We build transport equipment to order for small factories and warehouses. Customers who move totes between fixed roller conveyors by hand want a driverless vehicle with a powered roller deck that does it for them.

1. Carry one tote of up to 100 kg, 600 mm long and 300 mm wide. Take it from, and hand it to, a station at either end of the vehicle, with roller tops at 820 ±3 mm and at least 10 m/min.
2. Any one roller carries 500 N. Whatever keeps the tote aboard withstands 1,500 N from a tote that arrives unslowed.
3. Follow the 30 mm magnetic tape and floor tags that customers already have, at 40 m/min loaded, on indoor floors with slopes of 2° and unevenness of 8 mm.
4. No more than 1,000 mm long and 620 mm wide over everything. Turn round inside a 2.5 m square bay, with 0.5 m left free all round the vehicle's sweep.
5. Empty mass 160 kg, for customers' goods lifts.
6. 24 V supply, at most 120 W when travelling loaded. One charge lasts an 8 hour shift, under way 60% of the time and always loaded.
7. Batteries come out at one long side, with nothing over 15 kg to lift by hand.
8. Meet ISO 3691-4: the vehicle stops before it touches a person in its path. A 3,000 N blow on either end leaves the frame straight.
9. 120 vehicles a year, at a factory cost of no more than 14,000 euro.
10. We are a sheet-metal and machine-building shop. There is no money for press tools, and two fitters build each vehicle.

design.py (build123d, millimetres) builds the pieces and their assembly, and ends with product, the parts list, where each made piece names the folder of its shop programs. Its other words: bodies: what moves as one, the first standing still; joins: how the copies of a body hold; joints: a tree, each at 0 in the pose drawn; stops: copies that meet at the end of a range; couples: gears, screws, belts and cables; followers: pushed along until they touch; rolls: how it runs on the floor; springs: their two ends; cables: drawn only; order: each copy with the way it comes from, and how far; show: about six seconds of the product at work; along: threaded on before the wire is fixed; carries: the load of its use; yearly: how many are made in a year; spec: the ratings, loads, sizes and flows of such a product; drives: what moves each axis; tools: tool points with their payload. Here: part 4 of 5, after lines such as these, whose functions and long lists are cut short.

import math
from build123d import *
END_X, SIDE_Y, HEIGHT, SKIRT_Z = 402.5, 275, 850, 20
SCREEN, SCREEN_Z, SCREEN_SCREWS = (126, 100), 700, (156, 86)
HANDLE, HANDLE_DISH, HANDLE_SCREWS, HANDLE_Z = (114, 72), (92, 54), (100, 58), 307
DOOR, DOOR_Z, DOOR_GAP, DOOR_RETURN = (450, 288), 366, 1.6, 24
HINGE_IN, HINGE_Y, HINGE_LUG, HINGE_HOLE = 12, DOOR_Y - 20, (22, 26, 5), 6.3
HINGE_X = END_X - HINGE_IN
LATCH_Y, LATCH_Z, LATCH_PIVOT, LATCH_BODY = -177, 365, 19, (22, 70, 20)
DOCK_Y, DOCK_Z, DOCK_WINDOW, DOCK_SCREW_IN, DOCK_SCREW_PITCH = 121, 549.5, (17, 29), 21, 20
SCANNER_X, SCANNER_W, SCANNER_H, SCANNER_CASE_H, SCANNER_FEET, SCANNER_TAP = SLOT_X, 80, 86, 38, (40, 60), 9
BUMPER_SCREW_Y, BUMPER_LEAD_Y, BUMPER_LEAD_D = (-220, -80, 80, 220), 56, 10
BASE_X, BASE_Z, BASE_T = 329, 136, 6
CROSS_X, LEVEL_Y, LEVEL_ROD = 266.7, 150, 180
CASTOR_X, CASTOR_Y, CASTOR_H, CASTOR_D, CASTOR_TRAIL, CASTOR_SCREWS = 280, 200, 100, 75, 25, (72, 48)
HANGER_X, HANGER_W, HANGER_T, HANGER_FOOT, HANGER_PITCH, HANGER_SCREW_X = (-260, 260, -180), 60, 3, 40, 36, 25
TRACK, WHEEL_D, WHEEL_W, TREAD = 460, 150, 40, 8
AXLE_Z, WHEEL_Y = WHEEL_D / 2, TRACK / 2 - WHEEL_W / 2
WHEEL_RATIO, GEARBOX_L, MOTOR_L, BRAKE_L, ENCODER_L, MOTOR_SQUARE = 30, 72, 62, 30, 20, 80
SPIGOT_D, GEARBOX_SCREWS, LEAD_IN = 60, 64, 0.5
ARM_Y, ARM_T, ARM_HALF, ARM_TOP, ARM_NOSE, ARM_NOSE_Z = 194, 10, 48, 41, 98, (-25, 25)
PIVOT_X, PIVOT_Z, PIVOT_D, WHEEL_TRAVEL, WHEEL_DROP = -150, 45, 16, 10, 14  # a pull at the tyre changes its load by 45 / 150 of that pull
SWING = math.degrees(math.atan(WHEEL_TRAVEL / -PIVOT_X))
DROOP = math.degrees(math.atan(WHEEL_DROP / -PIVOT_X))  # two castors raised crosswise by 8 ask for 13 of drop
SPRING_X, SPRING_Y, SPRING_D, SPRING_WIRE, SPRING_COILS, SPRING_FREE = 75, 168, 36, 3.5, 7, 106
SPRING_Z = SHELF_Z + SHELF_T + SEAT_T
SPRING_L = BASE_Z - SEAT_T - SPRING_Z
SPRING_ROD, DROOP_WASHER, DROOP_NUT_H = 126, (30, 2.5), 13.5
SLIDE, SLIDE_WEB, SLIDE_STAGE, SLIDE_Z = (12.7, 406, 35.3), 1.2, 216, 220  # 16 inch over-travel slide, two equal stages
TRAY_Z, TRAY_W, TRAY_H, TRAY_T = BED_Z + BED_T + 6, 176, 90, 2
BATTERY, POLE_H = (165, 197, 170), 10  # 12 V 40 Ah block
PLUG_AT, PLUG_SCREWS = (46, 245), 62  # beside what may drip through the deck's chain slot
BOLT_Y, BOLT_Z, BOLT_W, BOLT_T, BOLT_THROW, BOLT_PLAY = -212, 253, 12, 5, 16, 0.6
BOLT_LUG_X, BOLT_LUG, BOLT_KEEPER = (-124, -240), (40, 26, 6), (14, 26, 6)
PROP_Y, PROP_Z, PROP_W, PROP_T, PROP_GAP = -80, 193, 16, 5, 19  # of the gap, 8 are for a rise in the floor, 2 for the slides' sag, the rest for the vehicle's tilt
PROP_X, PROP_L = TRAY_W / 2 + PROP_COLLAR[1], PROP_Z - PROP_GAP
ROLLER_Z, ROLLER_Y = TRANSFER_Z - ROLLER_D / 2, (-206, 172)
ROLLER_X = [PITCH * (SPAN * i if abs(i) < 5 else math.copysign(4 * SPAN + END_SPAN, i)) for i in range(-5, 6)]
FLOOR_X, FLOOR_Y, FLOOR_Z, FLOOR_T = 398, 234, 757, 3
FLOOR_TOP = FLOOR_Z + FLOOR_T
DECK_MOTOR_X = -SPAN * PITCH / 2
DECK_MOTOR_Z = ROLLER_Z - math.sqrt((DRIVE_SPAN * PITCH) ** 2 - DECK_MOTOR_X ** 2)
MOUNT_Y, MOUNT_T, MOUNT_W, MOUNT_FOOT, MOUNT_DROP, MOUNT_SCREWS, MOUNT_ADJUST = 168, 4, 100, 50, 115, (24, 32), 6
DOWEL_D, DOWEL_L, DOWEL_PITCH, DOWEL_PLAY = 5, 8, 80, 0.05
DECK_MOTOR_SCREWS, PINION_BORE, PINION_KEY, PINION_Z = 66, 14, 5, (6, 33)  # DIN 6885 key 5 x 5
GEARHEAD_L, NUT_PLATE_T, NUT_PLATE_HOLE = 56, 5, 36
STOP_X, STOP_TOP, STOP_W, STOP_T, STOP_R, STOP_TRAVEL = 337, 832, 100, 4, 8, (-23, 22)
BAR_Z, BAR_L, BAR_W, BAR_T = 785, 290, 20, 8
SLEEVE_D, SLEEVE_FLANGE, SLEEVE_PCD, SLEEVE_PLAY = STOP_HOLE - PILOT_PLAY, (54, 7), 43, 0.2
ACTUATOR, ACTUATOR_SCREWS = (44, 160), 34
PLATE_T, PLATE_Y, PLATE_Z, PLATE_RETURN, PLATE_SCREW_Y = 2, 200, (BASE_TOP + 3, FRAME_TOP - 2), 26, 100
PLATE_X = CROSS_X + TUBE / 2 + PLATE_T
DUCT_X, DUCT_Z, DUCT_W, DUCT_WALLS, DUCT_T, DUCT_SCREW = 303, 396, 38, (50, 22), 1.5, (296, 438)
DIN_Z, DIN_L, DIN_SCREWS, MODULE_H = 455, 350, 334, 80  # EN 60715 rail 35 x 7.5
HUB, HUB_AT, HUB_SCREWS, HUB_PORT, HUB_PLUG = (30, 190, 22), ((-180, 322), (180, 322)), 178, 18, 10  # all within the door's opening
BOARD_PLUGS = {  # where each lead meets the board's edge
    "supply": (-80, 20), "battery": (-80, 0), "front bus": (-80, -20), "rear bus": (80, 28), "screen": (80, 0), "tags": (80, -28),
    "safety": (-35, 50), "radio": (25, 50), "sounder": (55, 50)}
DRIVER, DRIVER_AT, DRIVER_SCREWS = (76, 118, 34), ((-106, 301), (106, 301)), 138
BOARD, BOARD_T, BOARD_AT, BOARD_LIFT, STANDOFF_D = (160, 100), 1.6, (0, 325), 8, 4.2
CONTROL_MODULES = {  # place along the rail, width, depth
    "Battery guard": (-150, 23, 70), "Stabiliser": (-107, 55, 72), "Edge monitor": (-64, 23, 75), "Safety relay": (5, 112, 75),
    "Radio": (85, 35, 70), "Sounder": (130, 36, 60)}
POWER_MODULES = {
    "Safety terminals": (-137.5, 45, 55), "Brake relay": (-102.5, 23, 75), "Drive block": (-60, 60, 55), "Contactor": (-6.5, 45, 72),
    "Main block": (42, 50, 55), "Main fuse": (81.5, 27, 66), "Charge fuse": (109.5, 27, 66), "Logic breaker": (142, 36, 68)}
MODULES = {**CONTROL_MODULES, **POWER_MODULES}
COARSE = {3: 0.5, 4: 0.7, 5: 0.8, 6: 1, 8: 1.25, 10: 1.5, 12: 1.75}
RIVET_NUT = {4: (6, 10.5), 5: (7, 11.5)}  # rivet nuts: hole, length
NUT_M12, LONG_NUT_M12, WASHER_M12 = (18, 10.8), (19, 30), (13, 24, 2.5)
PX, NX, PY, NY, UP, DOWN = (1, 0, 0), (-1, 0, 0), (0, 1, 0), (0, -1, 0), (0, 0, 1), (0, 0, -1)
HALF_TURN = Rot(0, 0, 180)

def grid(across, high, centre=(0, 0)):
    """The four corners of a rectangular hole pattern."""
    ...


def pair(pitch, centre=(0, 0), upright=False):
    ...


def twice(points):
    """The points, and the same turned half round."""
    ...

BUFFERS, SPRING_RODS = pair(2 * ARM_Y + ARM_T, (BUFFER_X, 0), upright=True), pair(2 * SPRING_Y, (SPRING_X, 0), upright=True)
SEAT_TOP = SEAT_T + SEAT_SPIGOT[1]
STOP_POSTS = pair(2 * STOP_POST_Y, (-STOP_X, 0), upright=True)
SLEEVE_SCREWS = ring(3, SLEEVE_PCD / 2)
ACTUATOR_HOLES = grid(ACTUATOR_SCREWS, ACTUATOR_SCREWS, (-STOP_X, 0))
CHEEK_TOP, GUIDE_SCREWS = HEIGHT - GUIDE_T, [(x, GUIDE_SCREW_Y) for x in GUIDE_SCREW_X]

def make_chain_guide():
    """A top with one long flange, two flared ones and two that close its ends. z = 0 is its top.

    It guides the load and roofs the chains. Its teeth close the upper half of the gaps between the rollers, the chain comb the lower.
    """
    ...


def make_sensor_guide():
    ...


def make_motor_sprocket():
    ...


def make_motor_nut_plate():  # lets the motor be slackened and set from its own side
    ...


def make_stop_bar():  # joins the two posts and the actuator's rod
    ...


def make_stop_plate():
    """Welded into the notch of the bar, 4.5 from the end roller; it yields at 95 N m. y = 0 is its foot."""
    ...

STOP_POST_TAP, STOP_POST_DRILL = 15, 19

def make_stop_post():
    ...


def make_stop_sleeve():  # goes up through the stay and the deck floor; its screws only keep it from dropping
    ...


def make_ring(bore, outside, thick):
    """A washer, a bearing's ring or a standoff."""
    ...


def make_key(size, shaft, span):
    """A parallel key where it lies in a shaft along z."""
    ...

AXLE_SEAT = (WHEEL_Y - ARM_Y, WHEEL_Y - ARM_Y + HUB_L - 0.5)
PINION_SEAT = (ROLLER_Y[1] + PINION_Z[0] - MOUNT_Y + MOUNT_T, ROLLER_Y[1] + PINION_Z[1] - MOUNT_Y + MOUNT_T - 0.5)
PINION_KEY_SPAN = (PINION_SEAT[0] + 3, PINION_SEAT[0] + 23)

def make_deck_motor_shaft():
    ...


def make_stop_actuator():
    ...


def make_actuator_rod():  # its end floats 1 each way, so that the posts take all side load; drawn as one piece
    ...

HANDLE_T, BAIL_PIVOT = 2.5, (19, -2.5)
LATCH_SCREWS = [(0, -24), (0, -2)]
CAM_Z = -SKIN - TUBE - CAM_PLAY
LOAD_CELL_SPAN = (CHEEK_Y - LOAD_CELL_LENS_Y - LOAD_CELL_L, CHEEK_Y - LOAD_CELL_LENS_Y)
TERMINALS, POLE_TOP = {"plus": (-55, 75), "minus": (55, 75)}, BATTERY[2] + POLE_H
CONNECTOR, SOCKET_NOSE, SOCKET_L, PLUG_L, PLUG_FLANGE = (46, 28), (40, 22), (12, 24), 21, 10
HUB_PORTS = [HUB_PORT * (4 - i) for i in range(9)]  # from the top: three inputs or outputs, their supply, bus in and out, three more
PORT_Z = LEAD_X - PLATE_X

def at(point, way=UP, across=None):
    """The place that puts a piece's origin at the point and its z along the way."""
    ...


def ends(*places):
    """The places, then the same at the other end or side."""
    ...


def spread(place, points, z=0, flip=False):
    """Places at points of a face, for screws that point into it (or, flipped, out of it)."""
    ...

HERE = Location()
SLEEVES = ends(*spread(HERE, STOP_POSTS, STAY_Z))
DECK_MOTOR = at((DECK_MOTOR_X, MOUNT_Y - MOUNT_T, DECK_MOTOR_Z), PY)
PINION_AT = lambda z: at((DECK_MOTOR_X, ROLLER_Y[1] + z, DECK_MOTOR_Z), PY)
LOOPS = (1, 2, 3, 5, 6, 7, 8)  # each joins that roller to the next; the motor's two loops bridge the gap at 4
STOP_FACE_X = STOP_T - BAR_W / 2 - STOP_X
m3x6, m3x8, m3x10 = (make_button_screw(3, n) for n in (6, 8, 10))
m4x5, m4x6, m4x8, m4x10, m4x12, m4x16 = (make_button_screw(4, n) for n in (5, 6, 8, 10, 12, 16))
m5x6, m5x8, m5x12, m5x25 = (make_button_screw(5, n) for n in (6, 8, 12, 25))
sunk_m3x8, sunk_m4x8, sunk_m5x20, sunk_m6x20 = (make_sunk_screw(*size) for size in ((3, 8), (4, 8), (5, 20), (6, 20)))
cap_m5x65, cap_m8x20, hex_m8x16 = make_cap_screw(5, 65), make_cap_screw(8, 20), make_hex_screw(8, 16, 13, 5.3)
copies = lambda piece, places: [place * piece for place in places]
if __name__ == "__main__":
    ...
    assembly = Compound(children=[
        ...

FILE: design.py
        DECK_MOTOR * make_deck_motor_shaft(),  # Deck motor shaft-1
        DECK_MOTOR * Pos(0, 0, MOUNT_T) * make_motor_nut_plate(),  # Motor nut plate-1
        *copies(cap_m5x65, spread(DECK_MOTOR, grid(DECK_MOTOR_SCREWS, DECK_MOTOR_SCREWS), -GEARHEAD_L, True)),  # Deck motor screw
        DECK_MOTOR * make_key(PINION_KEY, PINION_BORE, PINION_KEY_SPAN),  # Sprocket key-1
        PINION_AT(0) * make_motor_sprocket(),  # Motor sprocket-1
        PINION_AT(PINION_Z[1]) * make_ring(5.5, 22, 2),  # Sprocket washer-1
        PINION_AT(PINION_Z[1] + 2) * m5x12,  # Sprocket screw-1
        *copies(make_stop_sleeve(), SLEEVES),  # Stop sleeve
        *copies(m3x10, [s for p in SLEEVES for s in spread(p, SLEEVE_SCREWS, -SLEEVE_FLANGE[1], True)]),  # Sleeve screw
        *copies(make_stop_actuator(), ends(Pos(-STOP_X, 0, FLOOR_Z))),  # Stop actuator
        *copies(make_actuator_rod(), ends(Pos(-STOP_X, 0, FLOOR_Z))),  # Actuator rod
        *copies(m4x10, ends(*spread(HERE, ACTUATOR_HOLES, FLOOR_TOP))),  # Actuator screw
        *copies(make_stop_post(), ends(*spread(HERE, STOP_POSTS, BAR_Z))),  # Stop post
        *copies(make_stop_bar(), ends(Pos(-STOP_X, 0, BAR_Z))),  # Stop bar
        *copies(make_stop_plate(), ends(at((STOP_FACE_X, 0, BAR_Z), NX, NY))),  # Stop plate
        *copies(sunk_m6x20, ends(*spread(HERE, STOP_POSTS, BAR_Z + BAR_T))),  # Stop screw
        *copies(sunk_m5x20, ends(Pos(-STOP_X, 0, BAR_Z + BAR_T))),  # Rod screw
        Pos(0, 0, HEIGHT) * make_chain_guide(),  # Chain guide-1
        HALF_TURN * Pos(0, 0, HEIGHT) * make_sensor_guide(),  # Sensor guide-1
        *copies(m4x8, spread(HERE, twice(GUIDE_SCREWS), HEIGHT)),  # Guide screw
    ])


# ================================================================ product
STEEL, SHEET, STAINLESS, FREE_CUTTING = "mild steel S235", "steel DC01", "stainless steel 304", "free-cutting steel 11SMnPb30"
STRONG_STEEL = "structural steel S355"
YELLOW, GREY, TEAL, ZINC, BLACK = "#f2f20d paint", "#4a4f55 paint", "#1b7f92 paint", "zinc steel", "blackened steel"


def made(material, finish, *names):
    return {name: {"folder": name.lower().replace(" ", "_"), "material": material, "finish": finish} for name in names}


def standard(size, *names, **more):
    return {name: {"bought": size, **more} for name in names}


def unit(what, finish, grams, *threads, **more):
    return {"bought": what, "finish": finish, "grams": grams, **({"threads": [t for group in threads for t in group]} if threads else {}), **more}


def tapped(d, span, points=((0, 0),), axis="Z", male=False, pitch=None):
    spot = lambda a, b, along: [along, a, b] if axis == "X" else [a, b, along]
    return [{"male": male, "d": d, "pitch": pitch or COARSE[d], "from": spot(a, b, span[0]), "to": spot(a, b, span[1])} for a, b in points]


def n(name, *numbers):
    return [f"{name}-{i}" for i in numbers]


def some(name, count, lot=0):
    """One lot of that many copies: lot 0 is the first end or side, lot 1 the other."""
    return n(name, *range(lot * count + 1, (lot + 1) * count + 1))


def one(lot, *names):
    return [f"{name}-{lot + 1}" for name in names]


def turned(v, lot):
    return [-v[0], -v[1], v[2]] if lot else list(v)


def mirrored(v, lot):
    return [v[0], -v[1], v[2]] if lot else list(v)


def put(copies, way=None, travel=40, lot=0):
    return {"put": copies, "from": turned(way, lot), "travel": travel} if way else {"put": copies}


def lead_in(copies, lot, *moves):
    return {"put": copies, "path": [turned(move, lot) for move in moves]}


def group(name, *steps):
    return {"group": name, "steps": list(steps)}


GEARMOTOR = "brushless planetary gearbox motor 24 V 200 W 3000 rpm, 30:1, 0.5 N m spring brake 24 V 7 W, 1000-line encoder, 1200 N on the output"
DECK_GEARMOTOR = "brushless gear motor 24 V 60 W 3000 rpm, 30:1, 80 mm gearhead for through bolts, with Hall sensors and a 0.3 N m spring brake"
CASTOR = "swivel plate castor 75 mm, polyurethane, ball race, 120 kg"
STOP_ACTUATOR = "self-locking screw linear actuator 24 V 20 W, 100 N, 150 N at stall, stroke 45, with end switches and a floating rod end"
DRAWER_SLIDE = "three-member telescopic ball slide 406 x 35.3 x 12.7, travel 432, 62 kg a pair, with sprung fixing tabs"
EMERGENCY_STOP = "emergency stop button 40 mm, twist to release, 2 NC, 24 V 2 A"
START = "illuminated push button 22 mm, 24 V"
ISOLATOR = "rotary isolator 63 A 48 V DC, 22 mm centre fixing"
TOUCHSCREEN = "4.3 inch touchscreen 24 V 3 W, RS-485"
HANDLE_UNIT = "recessed folding handle 114 x 72, spring return, stainless"
LATCH = "flush lever latch with key lock and detent, 92 x 29"
SCANNER = ("safety laser scanner 80 x 80 x 86, IEC 61496 type 3, PL d, 24 V 6 W, 270 degrees, protective field to 3 m at 70 mm resolution, 80 ms, "
           "two OSSD outputs, warning output, field sets chosen by three input pairs, 12-pin M12 plug")
STEM = tapped(22, (0, -16), male=True, pitch=1)

pieces = {
    **made(STEEL, GREY, "Base plate", "Castor seat", "Pivot lug", "Low cross tube", "Rib", "Post", "Long rail", "Cross rail", "Drawer bed",
           "Back stop", "Swing arm", "Pivot boss", "Spring shelf", "Motor mount", "Crush sleeve", "Tie lug", "Bumper beam", "Bumper strut",
           "Shell pilot", "Bolt lug"),
    **made("aluminium 5052-H32", YELLOW, "Panel side skin", "Far side skin", "End skin", "Skirt", "Slot roof", "Slot floor", "Rim", "Panel packer", "Cup floor"),
    **made("aluminium 6061-T6", YELLOW, "Button cup", "Panel strip", "Hinge lug", "Latch keeper", "Shell tab"),
    **made(SHEET, YELLOW, "Pocket floor", "Door", "Battery hatch", "Battery tray", "Tray end", "Chain comb"),
    **made(STEEL, YELLOW, "Control panel", "Switch pocket", "Deck floor", "Deck cross member", "Tray back", "Bolt keeper", "Sleeve stay",
           "Prop pin", "Prop stop"),
    **made(STRONG_STEEL, YELLOW, "Stop bar", "Stop plate"),
    **made(STRONG_STEEL, ZINC, "Roller tube"),
    **made(STEEL, TEAL, "Chain side plate", "Sensor side plate"),
    **made(STAINLESS, "stainless steel", "Chain guide", "Sensor guide"),
    **made("galvanised steel DX51D", ZINC, "Control plate", "Power plate", "Cable duct", "Battery strap"),
    **made(STEEL, ZINC, "Motor nut plate", "Drawer bolt", "Drawer prop"),
    **made(FREE_CUTTING, ZINC, "Roller cap", "Roller shaft", "Lower spring seat", "Upper spring seat"),
    **made("steel C45", BLACK, "Roller sprocket", "Motor sprocket", "Wheel hub", "Pivot pin"),
    **made("phosphor bronze", "bronze", "Pivot bush"),
    **made("spring steel", BLACK, "Wheel spring"),
    **made("TPU", "#c8421e plastic", "Wheel tread"),
    **made("aluminium 5052-H32", "aluminium", "Sensor hanger", "Skin packer"),
    **made("aluminium 6061-T6", "aluminium", "Bumper carrier"),
    **made("aluminium 6061-T6", "#6b3fa0 anodised aluminium", "Stop post"),
    **made("acetal (POM)", "black plastic", "Stop sleeve"),
    **made("acrylic", "#d81414 plastic", "Light guide"),
    **made("FR4", "green plastic", "Control board"),

    # Screws in tapped holes and clinch nuts go in with threadlocker.
    **standard("ISO7380 M3x6", "Board screw", finish="stainless steel"),
    **standard("ISO7380 M3x8", "Docking screw", finish=BLACK),
    **standard("ISO7380 M3x10", "Screen screw", "Sleeve screw", finish=BLACK),
    **standard("ISO7380 M4x5", "Tray screw"),
    **standard("ISO7380 M4x6", "Duct screw", "Rail screw", "Bed screw"),
    **standard("ISO7380 M4x8", "Socket screw", "Driver screw", "Guide screw", finish="stainless steel"),
    **standard("ISO7380 M4x10", "Hub screw", "Latch screw", "Actuator screw", finish=ZINC),
    **standard("ISO7380 M4x12", "Skin screw", "Sensor screw", finish=BLACK),
    **standard("ISO7380 M4x16", "Plug screw", "Clamp screw"),
    **standard("ISO7380 M5x6", "Strap screw"),
    **standard("ISO7380 M5x8", "Hanger screw", "Side plate screw"),
    **standard("ISO7380 M5x12", "Plate screw", "Sprocket screw"),
    **standard("ISO7380 M5x12", "Scanner screw", finish="stainless steel"),
    **standard("ISO7380 M5x25", "Bumper screw"),
    **standard("ISO7380 M6x12", "Mount screw", "Fuse screw", "Magnet screw"),
    **standard("ISO7380 M6x20", "Gearbox screw"),
    **standard("ISO4017 M8x16", "Shaft screw"),
    **standard("ISO10642 M3x8", "Handle screw", finish="stainless steel"),
    **standard("ISO10642 M4x8", "Panel screw", finish=ZINC),
    **standard("ISO10642 M5x20", "Rod screw"),
    **standard("ISO10642 M6x20", "Stop screw"),
    **standard("ISO4762 M4x6", "Bolt screw"),
    **standard("ISO4762 M5x10", "Cam screw"),
    **standard("ISO4762 M5x65", "Deck motor screw"),
    **standard("ISO4762 M8x20", "Wheel screw", "Castor screw"),
    **standard("ISO7040 M8", "Castor nut"),
    **standard("CLINCH M3", "Handle nut"),
    **standard("CLINCH M4", "Control plate nut", "Power plate nut", "Duct nut", "Bed nut", "Tray nut", "Guide nut"),
    **standard("CLINCH M5", "Strap nut", "Side plate nut"),
    **standard("CLINCH M6", "Mount nut"),
    **standard(f"ROD M10x{SPRING_ROD}", "Spring rod"),
    **standard(f"ROD M12x{LEVEL_ROD}", "Levelling rod"),
    **standard("ISO4032 M12", "Levelling nut"),
    **standard("ISO7089 M12", "Levelling washer"),
    **standard("ISO7089 M5", "Cam washer"),
    **standard("ISO4035 M12x1", "Slot cell nut", "Load cell nut", "Antenna nut"),
    **standard("NYLON M6", "Hinge washer"),
    **standard("DIN6799 12", "Pin clip"),
    **standard("DIN6799 6", "Prop clip"),
    **standard(f"ISO2338 {DOWEL_D}x{DOWEL_L}", "Mount dowel"),
    **standard("STANDOFF M3x10", "Standoff"),
    **standard("BEARING 6001", "Bearing inner ring", "Bearing outer ring"),
    "Droop nut": unit("nylon-insert lock nut M10 with captive 30 mm washer", ZINC, 24, tapped(10, (0, DROOP_NUT_H))),

    **dict.fromkeys(("Skin nut", "Clamp nut"), unit("flush rivet nut M4", ZINC, 1, tapped(4, (0, -RIVET_NUT[4][1])))),
    "Lead clamp": unit("twin cable clamp for 2 x 6 mm, one M4 screw", "black plastic", 2, material="PA6"),
    # Its free half takes a long M12 eye bolt, put down between the rollers: hoisted by all four, the vehicle is shipped, and its drives are let down.
    "Lifting nut": unit("coupling nut M12 x 30", ZINC, 50, tapped(12, (0, LONG_NUT_M12[1]))),
    "Plate nut": unit("flush rivet nut M5", ZINC, 2, tapped(5, (0, -RIVET_NUT[5][1]))),
    "Wheel washer": unit("shaft end washer 9 x 32 x 4", ZINC, 23),
    "Sprocket washer": unit("shaft end washer 5.5 x 22 x 2", ZINC, 6),
    "Wheel key": unit("parallel key DIN 6885 A 6 x 6 x 22", "steel", 6),
    "Sprocket key": unit("parallel key DIN 6885 A 5 x 5 x 20", "steel", 4),
    "Hinge pin": unit("shoulder screw 6 x 4, M5", "steel", 5, tapped(5, (-4, -10), male=True)),
    "Panel nut": unit("panel nut M22 x 1", "steel", 8, tapped(22, (0, 4), pitch=1)),
    "Lead grommet": unit("oval grommet 24 x 70", "black rubber", 4, material="rubber EPDM"),
    "Hub grommet": unit("oval grommet 24 x 196", "black rubber", 11, material="rubber EPDM"),
    "Bumper grommet": unit("sleeve grommet 10 x 12", "black rubber", 1, material="rubber EPDM"),
    "Buffer": unit("rubber buffer 20 x 20 with M6 stud", "black rubber", 14, tapped(6, (0, -10), male=True), material="rubber NR"),
    "Chain": unit("roller chain 06B-1, loop of 30 links", BLACK, 117),
    "End chain": unit("roller chain 06B-1, loop of 28 links", BLACK, 109),
    "Drive chain": unit("roller chain 06B-1, loop of 38 links", BLACK, 148),
    "Castor plate": unit(CASTOR, ZINC, 300),
    "Castor fork": unit(CASTOR, ZINC, 300),
    "Castor wheel": unit(CASTOR, "#c8421e plastic", 250),
    "Wheel gearbox": unit(GEARMOTOR, "aluminium", 1600, tapped(6, (0, -14), grid(GEARBOX_SCREWS, GEARBOX_SCREWS))),
    "Wheel axle": unit(GEARMOTOR, "steel", 800, tapped(8, (AXLE_SEAT[1], AXLE_SEAT[1] - 19))),
    "Wheel stator": unit(GEARMOTOR, "black paint", 1200),
    "Wheel rotor": unit(GEARMOTOR, "steel", 550),
    "Wheel brake": unit(GEARMOTOR, ZINC, 500),
    "Wheel encoder": unit(GEARMOTOR, "black plastic", 70),
    "Deck motor": unit(DECK_GEARMOTOR, "#8b9096 paint", 1900),
    "Deck brake": unit(DECK_GEARMOTOR, "black paint", 300),
    "Deck motor shaft": unit(DECK_GEARMOTOR, "steel", 190, tapped(5, (PINION_SEAT[1], PINION_SEAT[1] - 12.5))),
    "Stop actuator": unit(STOP_ACTUATOR, "#3a3d42 paint", 600, tapped(4, (0, -10), grid(ACTUATOR_SCREWS, ACTUATOR_SCREWS))),
    "Actuator rod": unit(STOP_ACTUATOR, "#6b3fa0 anodised aluminium", 70, tapped(5, (BAR_Z - FLOOR_Z, BAR_Z - FLOOR_Z - STOP_POST_TAP))),
    "Safety edge": unit("pressure-sensitive safety edge 550 mm, 8.2 k, switching at 5 mm with 15 mm of overtravel, with end caps and M5 inserts", "black rubber", 380,
                        tapped(5, (0, -11), [(y, 0) for y in BUMPER_SCREW_Y], "X")),
    "Stop button": unit(EMERGENCY_STOP, "black plastic", 45, STEM),
    "Stop legend": unit("emergency stop legend disc 60 mm, blank", "#f2f20d plastic", 3),
    "Stop mushroom": unit(EMERGENCY_STOP, "#e00d0d plastic", 15),
    "Stop contacts": unit(EMERGENCY_STOP, "#8b9096 plastic", 25),
    "Isolator contacts": unit(ISOLATOR, "black plastic", 120),
    "Start button": unit(START, "stainless steel", 30, STEM),
    "Release button": unit("key-locked push button 22 mm, hold-to-run with spring return, 24 V 2 A, 2 NO", "stainless steel", 35, STEM),
    "Start ring": unit(START, "#63c78a plastic", 1),
    "Start cap": unit(START, "stainless steel", 3),
    "Isolator": unit(ISOLATOR, "#f2f20d plastic", 40, STEM),
    "Isolator knob": unit(ISOLATOR, "#e00d0d plastic", 25),
    "Touchscreen": unit(TOUCHSCREEN, "black plastic", 260, tapped(3, (0, -8), grid(*SCREEN_SCREWS))),
    "Screen frame": unit(TOUCHSCREEN, "white plastic", 15),
    "Screen glass": unit(TOUCHSCREEN, "#189bee plastic", 25),
    "Handle dish": unit(HANDLE_UNIT, "stainless steel", 130),
    "Handle bail": unit(HANDLE_UNIT, "stainless steel", 70),
    "Latch body": unit(LATCH, "#c9cbd0 paint", 140, tapped(4, (-LATCH_BODY[2], 10 - LATCH_BODY[2]), LATCH_SCREWS)),
    "Latch lever": unit(LATCH, "#c9cbd0 paint", 50, tapped(5, (CAM_Z - 2.8, CAM_Z + 9))),
    "Latch clamp": unit("rear bracket of a flush latch", ZINC, 35),
    "Latch cam": unit("latch cam 54 mm with 8 mm square", ZINC, 27),
    "Docking emitter": unit("optical docking emitter 24 V 0.5 W", "black plastic", 35, tapped(3, (0, -8), pair(DOCK_SCREW_PITCH, (-DOCK_SCREW_IN, 0), True))),
    "Docking receiver": unit("optical docking receiver 24 V 0.5 W", "#6e0f18 plastic", 35, tapped(3, (0, -8), pair(DOCK_SCREW_PITCH, (-DOCK_SCREW_IN, 0), True))),
    "Slot photocell": unit("diffuse photocell M12, 24 V 0.5 W", "black plastic", 15, tapped(12, (0, -14), male=True, pitch=1)),
    "Load photocell": unit("photocell M12 x 70 with background suppression, cut-off 150 mm, 24 V 0.5 W", "stainless steel", 30,
                           tapped(12, (LOAD_CELL_SPAN[1] - 4, LOAD_CELL_SPAN[0] + 10), male=True, pitch=1)),
    "Antenna": unit("low-profile Wi-Fi antenna, M12 stud", "black plastic", 30, tapped(12, (0, -14), male=True, pitch=1)),
    "Scanner": unit(SCANNER, "#66686c paint", 500, tapped(5, (0, SCANNER_TAP), grid(*SCANNER_FEET))),
    "Scanner head": unit(SCANNER, "black plastic", 100),
    "Cover screw": unit(SCANNER, "stainless steel", 0.16),
    "Corner lamp": unit("self-adhesive LED module, red and blue, 24 V 0.5 W", "white plastic", 5),
    "Tape sensor": unit("magnetic tape guide sensor 160 mm, 24 V 1 W", "black plastic", 220, tapped(4, (0, -10), pair(HANGER_PITCH), "X")),
    "Tag reader": unit("RFID floor tag reader 24 V 2 W, RS-485", "#2b4a8b plastic", 240, tapped(4, (0, -10), pair(HANGER_PITCH), "X")),
    "Battery": unit("lithium iron phosphate battery 12.8 V 40 Ah, 197 x 165 x 170, for two in series, with built-in protection 50 A, 100 A for 3 s, and two grips",
                    "#26282b plastic", 5300, tapped(6, (POLE_TOP, BATTERY[2]), TERMINALS.values())),
    "Battery pad": unit("self-adhesive foam pad 50 x 15 x 5, faced with polyethylene film", "black rubber", 1, material="EPDM foam"),
    "Battery fuse": unit("pole-mounted battery fuse 50 A", "#c0281e plastic", 45),
    "Slide outer": unit(DRAWER_SLIDE, ZINC, 200),
    "Slide middle": unit(DRAWER_SLIDE, ZINC, 250),
    "Slide inner": unit(DRAWER_SLIDE, ZINC, 130),
    "Drawer magnet": unit("deep pot magnet 25 x 35, 80 N, M6", ZINC, 125, tapped(6, (0, 9))),
    "Battery plug": unit("blind-mate battery plug, 2 shrouded pins 75 A and 2 pilot pins, floating 2 mm", "#c0281e plastic", 60, tapped(4, (0, PLUG_FLANGE), pair(PLUG_SCREWS))),
    "Battery socket": unit("blind-mate battery socket, touch-proof, 2 poles 75 A, with a pilot bridge", "#c0281e plastic", 60),
    "DIN rail": unit("top-hat rail EN 60715 35 x 7.5", ZINC, 120),
    "Sensor hub": unit("CAN input and output hub, 6 ports M8 with switched sensor supply, 24 V 0.5 W, reversing 2 A outputs on a supply of their own", "#26282b plastic", 170),
    "Wheel driver": unit("brushless servo driver 24 V 15 A, 30 A peak, CAN, two-channel safe torque off, encoder input and repeat output, braking chopper", "black paint", 320),
    "Roller driver": unit("brushless driver 24 V 5 A, 10 A peak, CAN, two-channel safe torque off, brake output", "black paint", 170),
    "Charge socket": unit("charging socket 24 V 25 A, touch-proof, with two pilot contacts and a sprung cap, 22 mm panel fixing", "black plastic", 60, STEM),
    "Charge fuse": unit("fuse holder with 20 A fuse, rail clip", "white plastic", 90),
    "Safety terminals": unit("three-tier terminal block, 36 ways, rail clip", "#e8c21a plastic", 180),
    "Brake relay": unit("safe brake relay 24 V 1 W, two force-guided contacts in series, holding voltage 12 V, rail clip", "#e8c21a plastic", 160),
    "Main fuse": unit("fuse holder with 40 A fuse, rail clip", "white plastic", 110),
    "Main block": unit("two-pole distribution terminal block 80 A, rail clip", "#8b9096 plastic", 130),
    "Drive block": unit("two-pole distribution block 80 A with blade fuses 30 A, 30 A, 10 A and 4 A, rail clip", "#8b9096 plastic", 150),
    "Contactor": unit("DC contactor 63 A, coil 24 V 4 W, held at 1.5 W by its economiser, mirror contact, timed 10 ohm precharge, rail clip", "#26282b plastic", 380),
    "Logic breaker": unit("two-pole circuit breaker 6 A DC, rail clip", "white plastic", 210),
    "Battery guard": unit("low-voltage disconnect 24 V 10 A, opens after 5 minutes under 24 V, 1 mA when open, rail clip", "#2b4a8b plastic", 110),
    "Stabiliser": unit("DC-DC converter 18 to 36 V in, 24 V 5 A out, common minus, rail clip", "aluminium", 420),
    "Edge monitor": unit("safety relay for two 8.2 k safety edges, 24 V 1 W, 15 ms, two force-guided contacts, rail clip", "#e8c21a plastic", 150),
    "Safety relay": unit("programmable two-channel safety relay 24 V 5 W, PL e, 24 inputs, 2 encoder inputs, 4 safe output pairs, 12 signal outputs of 0.5 A, rail clip", "#e8c21a plastic", 520),
    "Radio": unit("Wi-Fi serial client 24 V 2 W, rail clip", "#2b4a8b plastic", 160),
    "Sounder": unit("alarm sounder 24 V 1 W, rail clip", "#26282b plastic", 80),
}

pieces["Base plate"]["threads"] = tapped(10, (0, BASE_T), SPRING_RODS)
pieces["Upper spring seat"]["threads"] = tapped(10, (0, SEAT_TOP))

SIDES = ("right", "left")
ENDS = ("front", "rear")
ROLLERS = range(len(ROLLER_X))
ON_RAILS = (one(0, *CONTROL_MODULES), one(0, *POWER_MODULES))
bodies, joints, joins, stops, couples, followers, springs, drives = {"chassis": ["Base plate-1"]}, [], [], [], [], [], [], []


def join(kind, first, *others):
    joins.extend([first, other, kind] for other in others)


def joint(name, kind, on, copies, point, axis, lot=0, **more):
    """A joint and the body of the same name that it moves."""
    bodies[name] = copies
    joints.append({"name": name, "type": kind, "on": on, "moves": name, "at": turned(point, lot), "axis": turned(axis, lot), **more})


# The weldments: frame, shell, panel, drawer, deck floor, the two arms and the two stops.
join("weld", "Base plate-1", *some("Castor seat", 4), *some("Pivot lug", 4), *some("Tie lug", 2), *some("Low cross tube", 2), *some("Rib", 2), *some("Post", 4),
     *some("Bumper strut", 4), *some("Shell pilot", 4), *some("Bolt lug", 2))
join("weld", "Drawer bed-1", *some("Rib", 2), "Back stop-1", *some("Prop stop", 2, 1))
join("weld", "Switch pocket-1", "Control panel-1", "Pocket floor-1")
join("weld", "Battery tray-1", "Battery hatch-1", "Tray back-1", "Bolt keeper-1", *some("Tray end", 2), *some("Prop pin", 2), *some("Prop stop", 2))
join("press", "Battery tray-1", *some("Strap nut", 4), *some("Tray nut", 6))
for wall, pads in (("Battery tray-1", (1, 2, 5, 6)), ("Tray end-1", (3,)), ("Tray end-2", (4, 7)), ("Tray back-1", (8,))):
    join("glue", wall, *n("Battery pad", *pads))
join("press", "Battery hatch-1", *some("Handle nut", 4))
join("press", "Drawer bed-1", *some("Bed nut", 6))
join("press", "Motor mount-1", *some("Mount nut", 2), *some("Mount dowel", 2))
join("crimp", "Long rail-1", *some("Clamp nut", 2))
join("crimp", "Cross rail-2", *some("Clamp nut", 2, 1))
join("weld", "Deck floor-1", *some("Deck cross member", 2), "Chain comb-1")
join("weld", "Panel side skin-1", *some("Panel packer", 2))
join("press", "Base plate-1", *some("Hub grommet", 2))
join("press", "Power plate-1", *some("Lead grommet", 3), *some("Power plate nut", 12), *n("Duct nut", 2, 3))
join("press", "Control plate-1", *some("Standoff", 6), *some("Control plate nut", 6), *n("Duct nut", 1, 4))
for k, skin in enumerate(("Panel side skin-1", "Far side skin-1")):
    join("clamp", f"DIN rail-{k + 1}", *ON_RAILS[k])
    join("weld", f"Rib-{k + 1}", *some("Low cross tube", 2))
    join("weld", f"Long rail-{k + 1}", *some("Post", 2, k), *some("Cross rail", 2))
    join("weld", skin, *some("End skin", 2), *some("Skirt", 2), *some("Slot roof", 2), *some("Slot floor", 2), *one(k, "Rim", "Button cup"), *some("Shell tab", 2, k))
    join("weld", f"Bumper beam-{k + 1}", *some("Bumper strut", 2, k))
    for i in (0, 1):
        join("crimp", f"Post-{2 * k + i + 1}", *some("Skin nut", 6, k)[i::2])
        join("crimp", one(k, "Low cross tube", "Cross rail")[i], *some("Plate nut", 2, 2 * k + i))
    join("weld", f"Cross rail-{k + 1}", *some("Crush sleeve", 2, k))
    join("weld", f"Deck cross member-{k + 1}", *some("Crush sleeve", 2, k + 2), *some("Sleeve stay", 2, k))
    join("weld", *one(k, "Button cup", "Cup floor"))
    join("press", *one(k, "Skirt", "Bumper grommet"))
    join("weld", *one(k, "End skin", "Slot roof", "Latch keeper"), *some("Hinge lug", 2, k))
    join("weld", *one(k, "Slot floor", "Skirt", "Slot roof"))
    join("weld", *one(k, "Stop bar", "Stop plate"))
    join("press", ("Chain side plate-1", "Sensor side plate-1")[k], *some("Side plate nut", 5, k), *some("Guide nut", 5, k))
    join("weld", *one(k, "Panel strip", "Panel packer"))
    join("weld", *one(k, "Swing arm", "Pivot boss", "Spring shelf"))
    join("press", *one(k, "Pivot boss"), *some("Pivot bush", 2, k))
    join("overmould", *one(k, "Wheel tread", "Wheel hub"))
    for guide, lamp in zip(some("Light guide", 2, k), some("Corner lamp", 2, k)):
        join("glue", guide, f"End skin-{k + 1}", lamp)

for k, side in enumerate(SIDES):
    arm, wheel, rotor = f"{side} arm", f"{side} wheel", f"{side} rotor"
    joint(arm, "hinge", "chassis", [*one(k, "Swing arm", "Pivot boss", "Spring shelf", "Lower spring seat", "Wheel gearbox", "Wheel stator", "Wheel brake",
          "Wheel encoder"), *some("Pivot bush", 2, k), *some("Gearbox screw", 4, k)], mirrored((PIVOT_X, ARM_Y + ARM_T / 2, PIVOT_Z), k), NY, range=[-DROOP, SWING])
    joint(wheel, "hinge", arm, one(k, "Wheel axle", "Wheel key", "Wheel hub", "Wheel tread", "Wheel washer", "Wheel screw"), (0, TRACK / 2, AXLE_Z), PY, k)
    joint(rotor, "hinge", arm, one(k, "Wheel rotor"), (0, ARM_Y - GEARBOX_L, AXLE_Z), PY, k)
    couples.append({"follows": rotor, "drive": wheel, "ratio": WHEEL_RATIO, "between": one(k, "Wheel rotor", "Wheel axle"), "unit": True})
    stops += [{"joint": arm, "at": -DROOP, "between": one(k, "Spring shelf", "Droop nut")}, {"joint": arm, "at": SWING, "between": one(k, "Swing arm", "Buffer")}]
    springs.append({"copy": f"Wheel spring-{k + 1}", "from": [arm, mirrored((SPRING_X, SPRING_Y, SPRING_Z), k)],
                    "to": ["chassis", mirrored((SPRING_X, SPRING_Y, SPRING_Z + SPRING_L), k)]})
    # 0.64 N m x 30 x 0.88; 3000 rpm give 47 m/min, of which 40 are used, with ramps of 0.3 m/s2.
    drives.append({"joint": wheel, "by": one(k, "Wheel stator", "Wheel rotor"), "rated": 16.8, "peak": 33, "speed": 600, "brake": True})

for k, (x, y) in enumerate(grid(2 * CASTOR_X, 2 * CASTOR_Y)):
    joint(f"castor {k + 1}", "hinge", "chassis", one(k, "Castor fork"), (x, y, CASTOR_H - 12), UP)
    joint(f"castor wheel {k + 1}", "hinge", f"castor {k + 1}", one(k, "Castor wheel"), (x + CASTOR_TRAIL, y, CASTOR_D / 2), PY)

joint("conveyor", "hinge", "chassis", one(0, "Deck motor shaft", "Sprocket key", "Motor sprocket", "Sprocket washer", "Sprocket screw"),
      (DECK_MOTOR_X, MOUNT_Y, DECK_MOTOR_Z), PY)
# 0.19 N m x 30 x 0.85; 100 rpm give 12.6 m/min on the rollers.
# The brake is shut whenever the rollers aren't driven: it holds 450 N, and the load pushes with 160 N in an emergency stop.
drives.append({"joint": "conveyor", "by": one(0, "Deck motor", "Deck motor shaft"), "rated": 4.8, "peak": 8, "speed": 600, "brake": True})
for i in ROLLERS:
    joint(f"roller {i + 1}", "hinge", "chassis", [*one(i, "Roller tube", "Roller cap", "Roller sprocket"), *some("Bearing outer ring", 2, i)],
          (ROLLER_X[i], 0, ROLLER_Z), PY)
    join("press", *one(i, "Roller tube", "Roller cap", "Roller sprocket"))
    join("press", f"Roller cap-{i + 1}", f"Bearing outer ring-{2 * i + 1}")
    join("press", f"Roller sprocket-{i + 1}", f"Bearing outer ring-{2 * i + 2}")
    join("glue", f"Roller shaft-{i + 1}", *some("Bearing inner ring", 2, i))  # retaining compound: it sets with no thrust on the balls
LOOP_NAMES = {0: "End chain-1", 9: "End chain-2", **{i: f"Chain-{k + 1}" for k, i in enumerate(LOOPS)}}
for k, i in enumerate((4, 5)):
    couples.append({"follows": f"roller {i + 1}", "drive": "conveyor", "between": ["Motor sprocket-1", f"Roller sprocket-{i + 1}"][::-1], "belt": f"Drive chain-{k + 1}"})
for i, nearer in [*[(i, i + 1) for i in (3, 2, 1, 0)], *[(i, i - 1) for i in range(6, 11)]]:
    couples.append({"follows": f"roller {i + 1}", "drive": f"roller {nearer + 1}", "between": n("Roller sprocket", i + 1, nearer + 1), "belt": LOOP_NAMES[min(i, nearer)]})

DOOR_OPEN = 121
for k, end in enumerate(ENDS):
    stop, door, latch = f"{end} stop", f"{end} door", f"{end} latch"
    joint(stop, "slide", "chassis", [*one(k, "Stop bar", "Stop plate", "Actuator rod", "Rod screw"), *some("Stop post", 2, k), *some("Stop screw", 2, k)],
          (-STOP_X, 0, BAR_Z), UP, k, range=list(STOP_TRAVEL))
    stops += [{"joint": stop, "at": limit, "between": one(k, "Actuator rod", "Stop actuator")} for limit in STOP_TRAVEL]
    drives.append({"joint": stop, "by": one(k, "Stop actuator", "Actuator rod"), "rated": 100, "peak": 150, "speed": 30})
    joint(door, "hinge", "chassis", [*one(k, "Door", "Latch body", "Latch clamp"), *some("Latch screw", 2, k)], (-HINGE_X, HINGE_Y, DOOR_Z), DOWN, k,
          range=[0, DOOR_OPEN], after={latch: 90})
    stops += [{"joint": door, "at": 0, "between": one(k, "Door", "Latch keeper")}, {"joint": door, "at": DOOR_OPEN, "between": one(k, "Door", "End skin")}]
    joint(latch, "hinge", door, one(k, "Latch lever", "Latch cam", "Cam screw", "Cam washer"), (-END_X, LATCH_Y, LATCH_Z + LATCH_PIVOT), NX, k,
          holds_by=one(k, "Latch lever", "Latch body"))  # stops inside the latch allow it a quarter turn only

DOOR_AJAR = {"front latch": 90, "front door": 90}
UNBOLTED = {**DOOR_AJAR, "drawer bolt": BOLT_THROW}
joint("drawer bolt", "slide", "chassis", one(0, "Drawer bolt", "Bolt screw"), (BOLT_LUG_X[0], BOLT_Y, BOLT_Z + BOLT_T / 2), NX, range=[0, BOLT_THROW], after=DOOR_AJAR)
stops += [{"joint": "drawer bolt", "at": limit, "between": [copy, "Bolt lug-2"]} for limit, copy in ((0, "Drawer bolt-1"), (BOLT_THROW, "Bolt screw-1"))]

# Both stages together bring the inner battery clear of the shell. That is 76 N m of the 98 that the castors hold, so two props drop under the drawer:
# they stand 500 from the vehicle's middle, under the drawer's weight, and take 250 N each when someone leans on its end with 350 N.
# The bolt locks the drawer; the magnet, about 50 N on paint, only keeps it home while the bolt is shot.
for k, end in enumerate(ENDS):
    joint(f"{end} runner", "slide", "chassis", one(k, "Slide middle"), turned((-TRAY_W / 2, 0, SLIDE_Z), k), NY, range=[0, SLIDE_STAGE],
          after={**UNBOLTED, **({"front runner": SLIDE_STAGE} if k else {})})
    stops += [{"joint": f"{end} runner", "at": limit, "between": one(k, "Slide middle", "Slide outer")} for limit in (0, SLIDE_STAGE)]
joint("drawer", "slide", "front runner", [*one(0, "Battery tray", "Battery hatch", "Tray back", "Handle dish", "Battery socket", "Battery fuse", "Fuse screw", "Bolt keeper"),
      *some("Tray end", 2), *some("Slide inner", 2), *some("Tray nut", 6), *some("Tray screw", 6), *some("Handle screw", 4), *some("Handle nut", 4),
      *some("Battery", 2), *some("Battery pad", 8), *some("Battery strap", 2), *some("Strap nut", 4), *some("Strap screw", 4), *some("Socket screw", 2),
      *some("Prop pin", 2), *some("Prop stop", 2), *some("Prop clip", 2)],
      (0, 0, SLIDE_Z), NY, range=[0, SLIDE_STAGE], after=UNBOLTED, holds_by=one(0, "Bolt keeper", "Drawer bolt"))
stops += [{"joint": "drawer", "at": 0, "between": ["Tray back-1", "Drawer magnet-1"]},
          {"joint": "drawer", "at": SLIDE_STAGE, "between": one(0, "Slide inner", "Slide middle")}]
DRAWN_OUT = {**UNBOLTED, "front runner": SLIDE_STAGE, "rear runner": SLIDE_STAGE, "drawer": SLIDE_STAGE}
for k, end in enumerate(ENDS):  # a prop lies on its rest, and sinks over the hatch's sill as the drawer passes half way
    joint(f"{end} prop", "hinge", "drawer", one(k, "Drawer prop"), ((2 * k - 1) * (PROP_X + PROP_T / 2), PROP_Y, PROP_Z), PX, range=[0, 90], after=DRAWN_OUT)
    followers.append({"joint": f"{end} prop", "between": [f"Drawer prop-{k + 1}", f"Prop stop-{k + 3}", "Panel side skin-1"], "toward": 1})
    stops.append({"joint": f"{end} prop", "at": 90, "between": one(k, "Drawer prop", "Prop stop")})
# Let go, the bail is folded flat by the handle's own spring
joint("handle", "hinge", "drawer", ["Handle bail-1"], (0, -SIDE_Y - BAIL_PIVOT[1], HANDLE_Z + BAIL_PIVOT[0]), NX, range=[0, 90], holds_by="hand")

# ---------------------------------------------------------------- order of assembly
order = [
    put(["Base plate-1"]),
    put([*some("Castor seat", 4), *some("Pivot lug", 4), *some("Tie lug", 2), *some("Bumper strut", 4)], DOWN, 120), put(some("Bumper beam", 2), DOWN),
    put([*some("Shell pilot", 4), *some("Bolt lug", 2)], UP),
    put(some("Low cross tube", 2), UP), put(some("Rib", 2), UP), put(["Drawer bed-1"], UP), put(["Back stop-1", *some("Prop stop", 2, 1)], UP, 70),
    put(some("Post", 4), UP), put(some("Long rail", 2), UP), put(some("Cross rail", 2), UP), put(some("Crush sleeve", 4), UP),
    *[put(some(name, count, k), way, 15, k) for k in (0, 1) for name, count, way in (("Skin nut", 6, NY), ("Plate nut", 4, NX))],
    put(some("Clamp nut", 2), PY, 15), put(some("Clamp nut", 2, 1), NX, 15),
    *[put(some("Bed nut", 3, k), NX, 10, k) for k in (0, 1)], put(some("Hub grommet", 2), UP, 15),
    put(some("Buffer", 2), DOWN, 15), put(some("Spring rod", 2), DOWN, 120), put(some("Upper spring seat", 2), DOWN, 120), put(some("Wheel spring", 2), DOWN, 120),
]
for k, side in enumerate(SIDES):
    order += [
        group(f"{side} wheel", put(one(k, "Wheel hub")), {"put": one(k, "Wheel tread"), "in_place": "poured"}),  # injected round the hub
        group(f"{side} drive", put(one(k, "Swing arm")), put(one(k, "Pivot boss"), NY, 40, k), put(one(k, "Spring shelf"), NY, 20, k),
              put(n("Pivot bush", 2 * k + 1), NY, 20, k), put(n("Pivot bush", 2 * k + 2), PY, 20, k), put(one(k, "Lower spring seat"), UP, 15),
              put(one(k, "Wheel gearbox", "Wheel axle", "Wheel stator", "Wheel rotor", "Wheel brake", "Wheel encoder"), NY, 50, k),
              put(some("Gearbox screw", 4, k), PY, 25, k), put(one(k, "Wheel key"), PX, 10), put([f"@{side} wheel"], PY, 35, k),
              put(one(k, "Wheel washer"), PY, 20, k), put(one(k, "Wheel screw"), PY, 30, k)),
        put([f"@{side} drive"], DOWN, 160), put(one(k, "Pivot pin"), NY, 85, k), put(one(k, "Pin clip"), NX, 25, k),
        put(one(k, "Droop nut"), DOWN, 25)]
for k in range(4):
    order += [put(one(k, "Castor plate", "Castor fork", "Castor wheel"), DOWN),
              *[lead_in(some("Castor screw", 2, 2 * k + i), 0, (0, 0, -21), (30 * s, 0, 0)) for i, s in enumerate((-1, 1))],
              *[lead_in(some("Castor nut", 2, 2 * k + i), 0, (0, 0, 12), (22 * s, 0, 0), (0, 0, -12)) for i, s in enumerate((-1, 1))]]
for k in (0, 1):
    order += [put(one(k, "Slide outer", "Slide middle", "Slide inner"), UP, 50), put(some("Bed screw", 3, k), PX, 20, k)]
order += [
    put(["Drawer magnet-1", "Battery plug-1"], NY), put(["Magnet screw-1", *some("Plug screw", 2)], PY, 20),
    put(some("Levelling rod", 4), UP, 190),
    *[put(some(name, 4, k), way, travel) for k, (way, travel) in enumerate(((DOWN, 25), (UP, 140))) for name in ("Levelling washer", "Levelling nut")],
    put(some("Levelling nut", 4, 2), UP, 70), put(some("Levelling washer", 4, 2), UP, 60),
    group("control plate", put(["Control plate-1"]), put([*some("Standoff", 6), *some("Control plate nut", 6)], PX, 15),
          put(["Duct nut-1"], NY, 10), put(["Duct nut-4"], PY, 10), put(["Control board-1"], NX, 20), put(some("Board screw", 6), NX, 10),
          put(some("Sensor hub", 2), NX), put(some("Hub screw", 4), NX, 35)),
    group("power plate", put(["Power plate-1"]), put(some("Power plate nut", 12), NX, 10), put(["Duct nut-2"], NY, 10), put(["Duct nut-3"], PY, 10),
          put([*some("Sensor hub", 2, 1), *some("Wheel driver", 2), "Roller driver-1", *some("Lead grommet", 3)], PX),
          put([*some("Hub screw", 4, 1), *some("Driver screw", 6)], PX, 40)),
]
for k, plate in enumerate(("control plate", "power plate")):
    order += [put([f"@{plate}"], NX, 80, k), put(some("Plate screw", 4, k), NX, 15, k)]
for k in (0, 1):
    order += [put(one(k, "Cable duct"), NX, 650, k), put(some("Duct screw", 2, k), PY, 10, k)]
order += [put(some(name, 2, k), way, 20) for k, way in enumerate((PY, NX)) for name in ("Lead clamp", "Clamp screw")]

shell = [put(["Panel side skin-1"]), put(some("Panel packer", 2), PY, 20), put(some("Panel strip", 2), PY, 20), put(["Button cup-1", *some("Shell tab", 2)], PY, 20),
         put(["Cup floor-1"], PY, 20),
         put(some("Slot floor", 2), PY, 40), put(some("Slot roof", 2), PY, 40), put(["Rim-1"], UP, 20),
         group("far side", put(["Far side skin-1"]), put(["Button cup-2", *some("Shell tab", 2, 1)], NY, 20), put(["Cup floor-2"], NY, 20), put(["Rim-2"], UP, 20)),
         put(["@far side"], PY, 40)]
for k, end in enumerate(ENDS):
    shell += [group(f"{end} skin", put(one(k, "End skin")), put([*some("Hinge lug", 2, k), *one(k, "Latch keeper")], PX, 20, k)),
              put([f"@{end} skin"], NX, 40, k), put(one(k, "Skirt"), NX, 20, k)]
for k, end in enumerate(ENDS):
    shell += [
        *[lead_in(n(name, 2 * k + j), k, (90, 90 * s, 0), (0, 0, 700)) for j, s in ((1, -1), (2, 1)) for name in ("Light guide", "Corner lamp")],
        put(one(k, "Docking emitter", "Docking receiver"), PX, 20, k), put(some("Docking screw", 4, k), NX, 10, k),
        put(one(k, "Bumper carrier"), NX, 20, k), put(one(k, "Safety edge"), NX, 20, k), put([*some("Bumper screw", 4, k), *one(k, "Bumper grommet")], PX, 30, k),
        put(one(k, "Stop legend"), NY, 40, k), put(one(k, "Stop button", "Stop mushroom"), NY, 80, k),
        put(one(k, "Panel nut"), PY, 45, k), put(one(k, "Stop contacts"), PY, 45, k)]
shell += [put(one(0, "Start button", "Start ring", "Start cap"), NY), put(["Panel nut-3"], PY),
          put(one(0, "Antenna", "Charge socket", "Release button"), PY), put(["Antenna nut-1", *n("Panel nut", 5, 6)], NY)]
order += [group("shell", *shell), put(["@shell"], UP, 780)]
for k in (0, 1):
    order += [put(some("Skin screw", 6, k), NY, 15, k),  # started, and tightened once the packers are in
              *[lead_in(n("Skin packer", 2 * k + j), k, (36 * s, 0, 0), (0, 80, 0), (0, 0, 620)) for j, s in ((1, -1), (2, 1))],
              put(some("Slot photocell", 2, k), NX, 30, k), put(some("Slot cell nut", 2, k), PX, 24, k),
              # The scanner comes up behind its seat and slides forward into the bay, before the floor sensors go in.
              lead_in([*one(k, "Scanner", "Scanner head"), *some("Cover screw", 4, k)], k, (70, 0, 0), (0, 0, -130)),
              put(some("Scanner screw", 4, k), DOWN, 15)]
for k, sensor in enumerate(("Tape sensor-1", "Tape sensor-2", "Tag reader-1")):
    order += [group(f"floor sensor {k + 1}", put(one(k, "Sensor hanger")), put([sensor], NX, 20, k == 1), put(some("Sensor screw", 2, k), PX, 15, k == 1)),
              put([f"@floor sensor {k + 1}"], DOWN), put(some("Hanger screw", 2, k), DOWN, 15)]
order += [
    group("drawer", put(["Battery tray-1"]), put([*some("Tray end", 2), "Tray back-1"], UP, 95), put(["Battery hatch-1"], NY, 20), put(["Bolt keeper-1"], NX, 20),
          *[put(one(k, *names), NX, 15, k) for k in (0, 1) for names in (("Prop pin", "Prop stop"), ("Drawer prop",))], put(some("Prop clip", 2), UP, 12),
          *[put([*some("Strap nut", 2, k), *some("Tray nut", 3, k)], PX, 10, k) for k in (0, 1)], put(some("Handle nut", 4), PY, 10),
          put(one(0, "Handle dish", "Handle bail"), NY, 20), put(some("Handle screw", 4), NY, 10), put(["Battery socket-1"], PY, 20),
          put(some("Socket screw", 2), PY, 10), put(some("Battery pad", 8), UP, 70), put(some("Battery", 2), UP, 210), put(some("Battery strap", 2), UP, 120),
          *[put(some("Strap screw", 2, k), NX, 10, k) for k in (0, 1)], put(["Battery fuse-1"], UP, 20), put(["Fuse screw-1"], UP, 25)),
    put(["@drawer"], NY, 460),
    *[lead_in(some("Tray screw", 3, k), k, (-30, 0, 0), (0, 0, 700)) for k in (0, 1)],
    put(["Drawer bolt-1"], NX, 320), put(["Bolt screw-1"], UP, 15)]

for k, end in enumerate(ENDS):  # the rails go in through the door openings, then the doors are hung
    order += [
        group(f"{end} rail", put(one(k, "DIN rail")), *[put([name], NY, DIN_L, k) for name in ON_RAILS[k]]),
        put([f"@{end} rail"], NX, 180, k), put(some("Rail screw", 2, k), NX, 180, k),
        group(f"{end} door", put(one(k, "Door")), put(one(k, "Latch body", "Latch lever"), NX, 45, k), put(one(k, "Latch clamp"), PX, 25, k),
              put(some("Latch screw", 2, k), PX, 15, k)),
        put([f"@{end} door"], NX, 90, k),
        lead_in(one(k, "Hinge washer"), k, (30, 0, 0), (0, 0, 700)),
        *[lead_in(n("Hinge pin", 2 * k + j), k, (0, 0, 20 * s), (30, 0, 0), (0, 0, 700)) for j, s in ((1, 1), (2, -1))],
        *[lead_in(one(k, name), k, (16, 0, 0), (0, 0, 500)) for name in ("Latch cam", "Cam washer", "Cam screw")]]

deck = [put(["Deck floor-1"]), put(some("Deck cross member", 2), DOWN), put([*some("Crush sleeve", 4, 1), *some("Sleeve stay", 4)], DOWN),
        put(["Chain comb-1"], UP),
        *[step for k, plate in enumerate(("Chain side plate", "Sensor side plate")) for step in (
            group(plate.lower(), put(one(0, plate)), put(some("Side plate nut", 5, k), UP, 10), put(some("Guide nut", 5, k), DOWN, 10)),
            put([f"@{plate.lower()}"], UP))],
        put(some("Side plate screw", 10), DOWN, 15),
        put(some("Load photocell", 3), PY, 30), put(some("Load cell nut", 3), PY, 50), put(some("Load cell nut", 3, 1), NY, 30),
        put(some("Stop sleeve", 4), DOWN), put(some("Sleeve screw", 12), DOWN, 15)]
for k in (0, 1):
    deck += [put(one(k, "Stop actuator", "Actuator rod"), DOWN, 50), put(some("Actuator screw", 4, k), UP, 15), put(some("Stop post", 2, k), UP, 100),
             group(f"{ENDS[k]} stop", put(one(k, "Stop bar")), put(one(k, "Stop plate"), NX, 10, k)), put([f"@{ENDS[k]} stop"], UP),
             put([*some("Stop screw", 2, k), *one(k, "Rod screw")], UP, 25)]
deck += [group("deck drive", put(["Motor mount-1"]), put(some("Mount nut", 2), DOWN, 10), put(some("Mount dowel", 2), UP, 10),
               put(one(0, "Deck motor", "Deck brake", "Deck motor shaft"), NY, 50), put(["Motor nut plate-1"], PY), put(some("Deck motor screw", 4), NY, 70),
               put(["Sprocket key-1"], PX, 10), put(["Motor sprocket-1"], PY, 35), put(["Sprocket washer-1"], PY, 10), put(["Sprocket screw-1"], PY, 15)),
         put(["@deck drive"], DOWN), put(some("Mount screw", 2), UP, 15)]
for i in ROLLERS:
    near, far = ([f"Bearing inner ring-{j}", f"Bearing outer ring-{j}"] for j in (2 * i + 1, 2 * i + 2))
    deck += [group(f"cap {i + 1}", put(one(i, "Roller cap")), put(near, PY, 15)),
             group(f"head {i + 1}", put(one(i, "Roller sprocket")), put(far, NY, 15)),
             group(f"roller {i + 1}", put(one(i, "Roller tube")), put([f"@cap {i + 1}"], NY, 25), put(one(i, "Roller shaft"), PY, 400), put([f"@head {i + 1}"], PY, 60)),
             put([f"@roller {i + 1}"], UP, 80)]
deck += [put(some("Shaft screw", 11), NY, 20), put(some("Shaft screw", 11, 1), PY, 20),
         {"put": [*some("Drive chain", 2), *LOOP_NAMES.values()], "in_place": "opened"}]

order += [
    group("deck", *deck), put(["@deck"], UP, 270), put(some("Levelling washer", 4, 3), UP, 70), put(some("Lifting nut", 4), UP, 70),
    put(["Chain guide-1", "Sensor guide-1"], UP), put(some("Guide screw", 10), UP, 15),
    group("panel", put(["Control panel-1"]), put(["Switch pocket-1"], PY, 20), put(["Pocket floor-1"], PY, 20), put(one(0, "Isolator", "Isolator knob"), NY, 95),
          put(["Panel nut-4"], PY, 55), put(["Isolator contacts-1"], PY, 20),
          put(one(0, "Touchscreen", "Screen frame", "Screen glass"), PY, 20), put(some("Screen screw", 4), NY, 15)),
    put(["@panel"], NY, 100), put(some("Panel screw", 6), NY, 15),
]

# ---------------------------------------------------------------- wiring
# Battery rail, 24 V, 40 Ah: two blocks in series > 50 A fuse on the pole > drawer socket > plug > 40 A fuse > isolator > main block, in 6 mm2.
#   Only the charge socket (20 A fuse) joins ahead of the 40 A fuse, and works with the vehicle switched off.
# Drive rail, 24 V, 26 A (70 A for a second): main block > contactor, precharged > fused drive block > three drivers, and the outputs of the two stop hubs.
#   Each wheel driver (15 A, 30 A peak) has two leads to its gearmotor: phases 10 A, encoder 5 V.
#   The roller driver (5 A, 10 A peak) has one to the deck motor (phases 3.3 A, Hall sensors) and one to its brake (0.2 A, shut when the motor stands).
# Logic rail, 24 V, 5 A: main block > 6 A breaker > battery guard > stabiliser > safety relay and edge monitor, control board, and the outputs of the
#   two lamp hubs. The board makes 5 V and 3.3 V and feeds the sounder, the RS-485 units (touchscreen, tag reader, radio) and the CAN bus
#   (four hubs with their sensors, three drivers).
#   The board measures the battery at the guard, whatever the contactor does: it calls for a charge at 25.2 V and stops travel at 24.4 V.
#   At 24 V the guard switches the logic rail off, and the contactor with it, until the isolator is turned off and on:
#   that gives five minutes, enough to push a flat vehicle clear.
#   Each end has a stop hub (stop actuator, 1 A, reversed by the hub, with its end switches; tape sensor) and a lamp hub (both corner lamps,
#   which so stay lit in every stop).
# Stop circuit, in two channels. The front's devices end on the safety relay; the rear's on the safety terminals, which one trunk joins to it.
#   Each bumper has a lead of its own to the edge monitor, whose two contacts open on a pressed edge and on a broken lead.
#   These, the emergency buttons and the pilots of battery plug and charge socket drop the contactor, the safe torque off of all three drivers
#   and the brake relay. Only the start button, wired to the relay's reset input, restores them, and only with the mirror contacts of contactor
#   and brake relay shut. The board's permit and its request for docking are +24 V when given, so a broken or earthed wire takes them away.
#   Both wheel brakes (0.3 A each, on without power) hang on the logic rail through the brake relay, and have no other feed.
#   The release button is only an input of the safety relay, which heeds it at standstill, with the stop circuit clear, and takes the torque off.
#   The vehicle is then pushed with 60 N; the brakes close when the button is let go, on any stop, and over 0.3 m/s.
# Safety scanners, PL d: a 12-core lead brings supply (0.25 A) and field choice from the safety relay, and takes both OSSDs and the warning back to it.
#   Either OSSD going off drops the wheels' safe torque off and the brake relay, until 2 s after the field is clear; the warning slows the vehicle first.
#   The relay feeds the scanner of the leading end, in a spin both, and stops any travel toward an end whose OSSDs are off.
#   It reads way and speed from both wheels' encoder repeats, checks them against each other, and chooses the field by three complementary pairs.
#   Beyond the bumper the field reaches 1000 in travel, bent to the track in curves, and 320 under 0.15 m/s.
#   For the last 150 mm before a station the relay holds the vehicle under 0.05 m/s; the field stays on, and the bumper backs it up.
# Leads end in lugs, ferrules or plugs and are tied to plates, frame and tie lugs; these ends and ties aren't drawn
RED, DARK, ORANGE, SIGNAL, BUS, SAFETY = "red rubber", "black rubber", "#e06a10 plastic", "#55585c plastic", "#6a3fa0 plastic", "#e8c21a plastic"
cables = []


def lead(d, finish, *corners, lot=0, body="chassis", moving=(None, 0)):
    """A cable along straight runs, bent at 3.5 diameters; its first corners may ride on a moving body."""
    points = [Vector(turned(p, lot)) for p in corners]
    ways = [(b - a).normalized() for a, b in zip(points, points[1:])]
    stations = [(0, points[0], ways[0])]
    for i, (p, a, b) in enumerate(zip(points[1:], ways, ways[1:]), 1):
        back = 3.5 * d * math.tan(math.radians(a.get_angle(b)) / 2)
        stations += [(i, p - a * back, a), (i, p + b * back, b)]
    stations.append((len(ways), points[-1], ways[-1]))
    apart = [s for s, following in zip(stations, [*stations[1:], None]) if following is None or (following[1] - s[1]).length > 1]
    cables.append({"d": d, "finish": finish, "through": [[moving[0] if i < moving[1] else body, list(p), list(way)] for i, p, way in apart]})


def front(u, v, w=PORT_Z):
    """A point before the control plate: to the right, above the floor, out of its face."""
    return (-PLATE_X - w, -u, v)


def rear(u, v, w=PORT_Z):
    """The same before the power plate."""
    return (PLATE_X + w, u, v)


def plug(name, du=0, dv=0):
    u, v = BOARD_PLUGS[name]
    return front(BOARD_AT[0] + u + du, BOARD_AT[1] + v + dv, PLUG_W)


def to_hub(face, side, port, w):
    """The last two points of a lead that turns into a hub's socket from that far out."""
    return [face(side * HUB_U, HUB_V + HUB_PORTS[port], out) for out in (w, HUB[2] + HUB_PLUG)]


def loop(start, end, edge, v, w, face=rear):
    """From one terminal to another on the same edge of the rail."""
    return [face(start, edge, w), face(start, v, w), face(end, v, w), face(end, edge, w)]


def through_duct(start, lane, end, v, w):
    """From an upper terminal on the power plate to one on the control plate."""
    return [rear(start, TOP, w), rear(start, v, w), rear(lane, v, w), rear(lane, LANE_Z, w),
            front(-lane, LANE_Z, w), front(-lane, v, w), front(end, v, w), front(end, TOP, w)]


PLUG_W, (HUB_U, HUB_V) = BOARD_LIFT + BOARD_T + 3, HUB_AT[1]
TOP, FOOT = DIN_Z + MODULE_H / 2, DIN_Z - MODULE_H / 2
U = {name: place[0] for name, place in MODULES.items()}
LANES, LANE_Z = [PLATE_Y + y for y in (8, 18, 30)], DUCT_Z + 9
NEAR_W, MID_W, FAR_W, BUS_W, SAFE_W = 48, STOP_X - PLATE_X, 66, 56, 41  # leads to a hub lie one outside the other
DRIVER_FOOT, DRIVER_TOP = (DRIVER_AT[1][1] + s * (DRIVER[1] / 2 + 5) for s in (-1, 1))
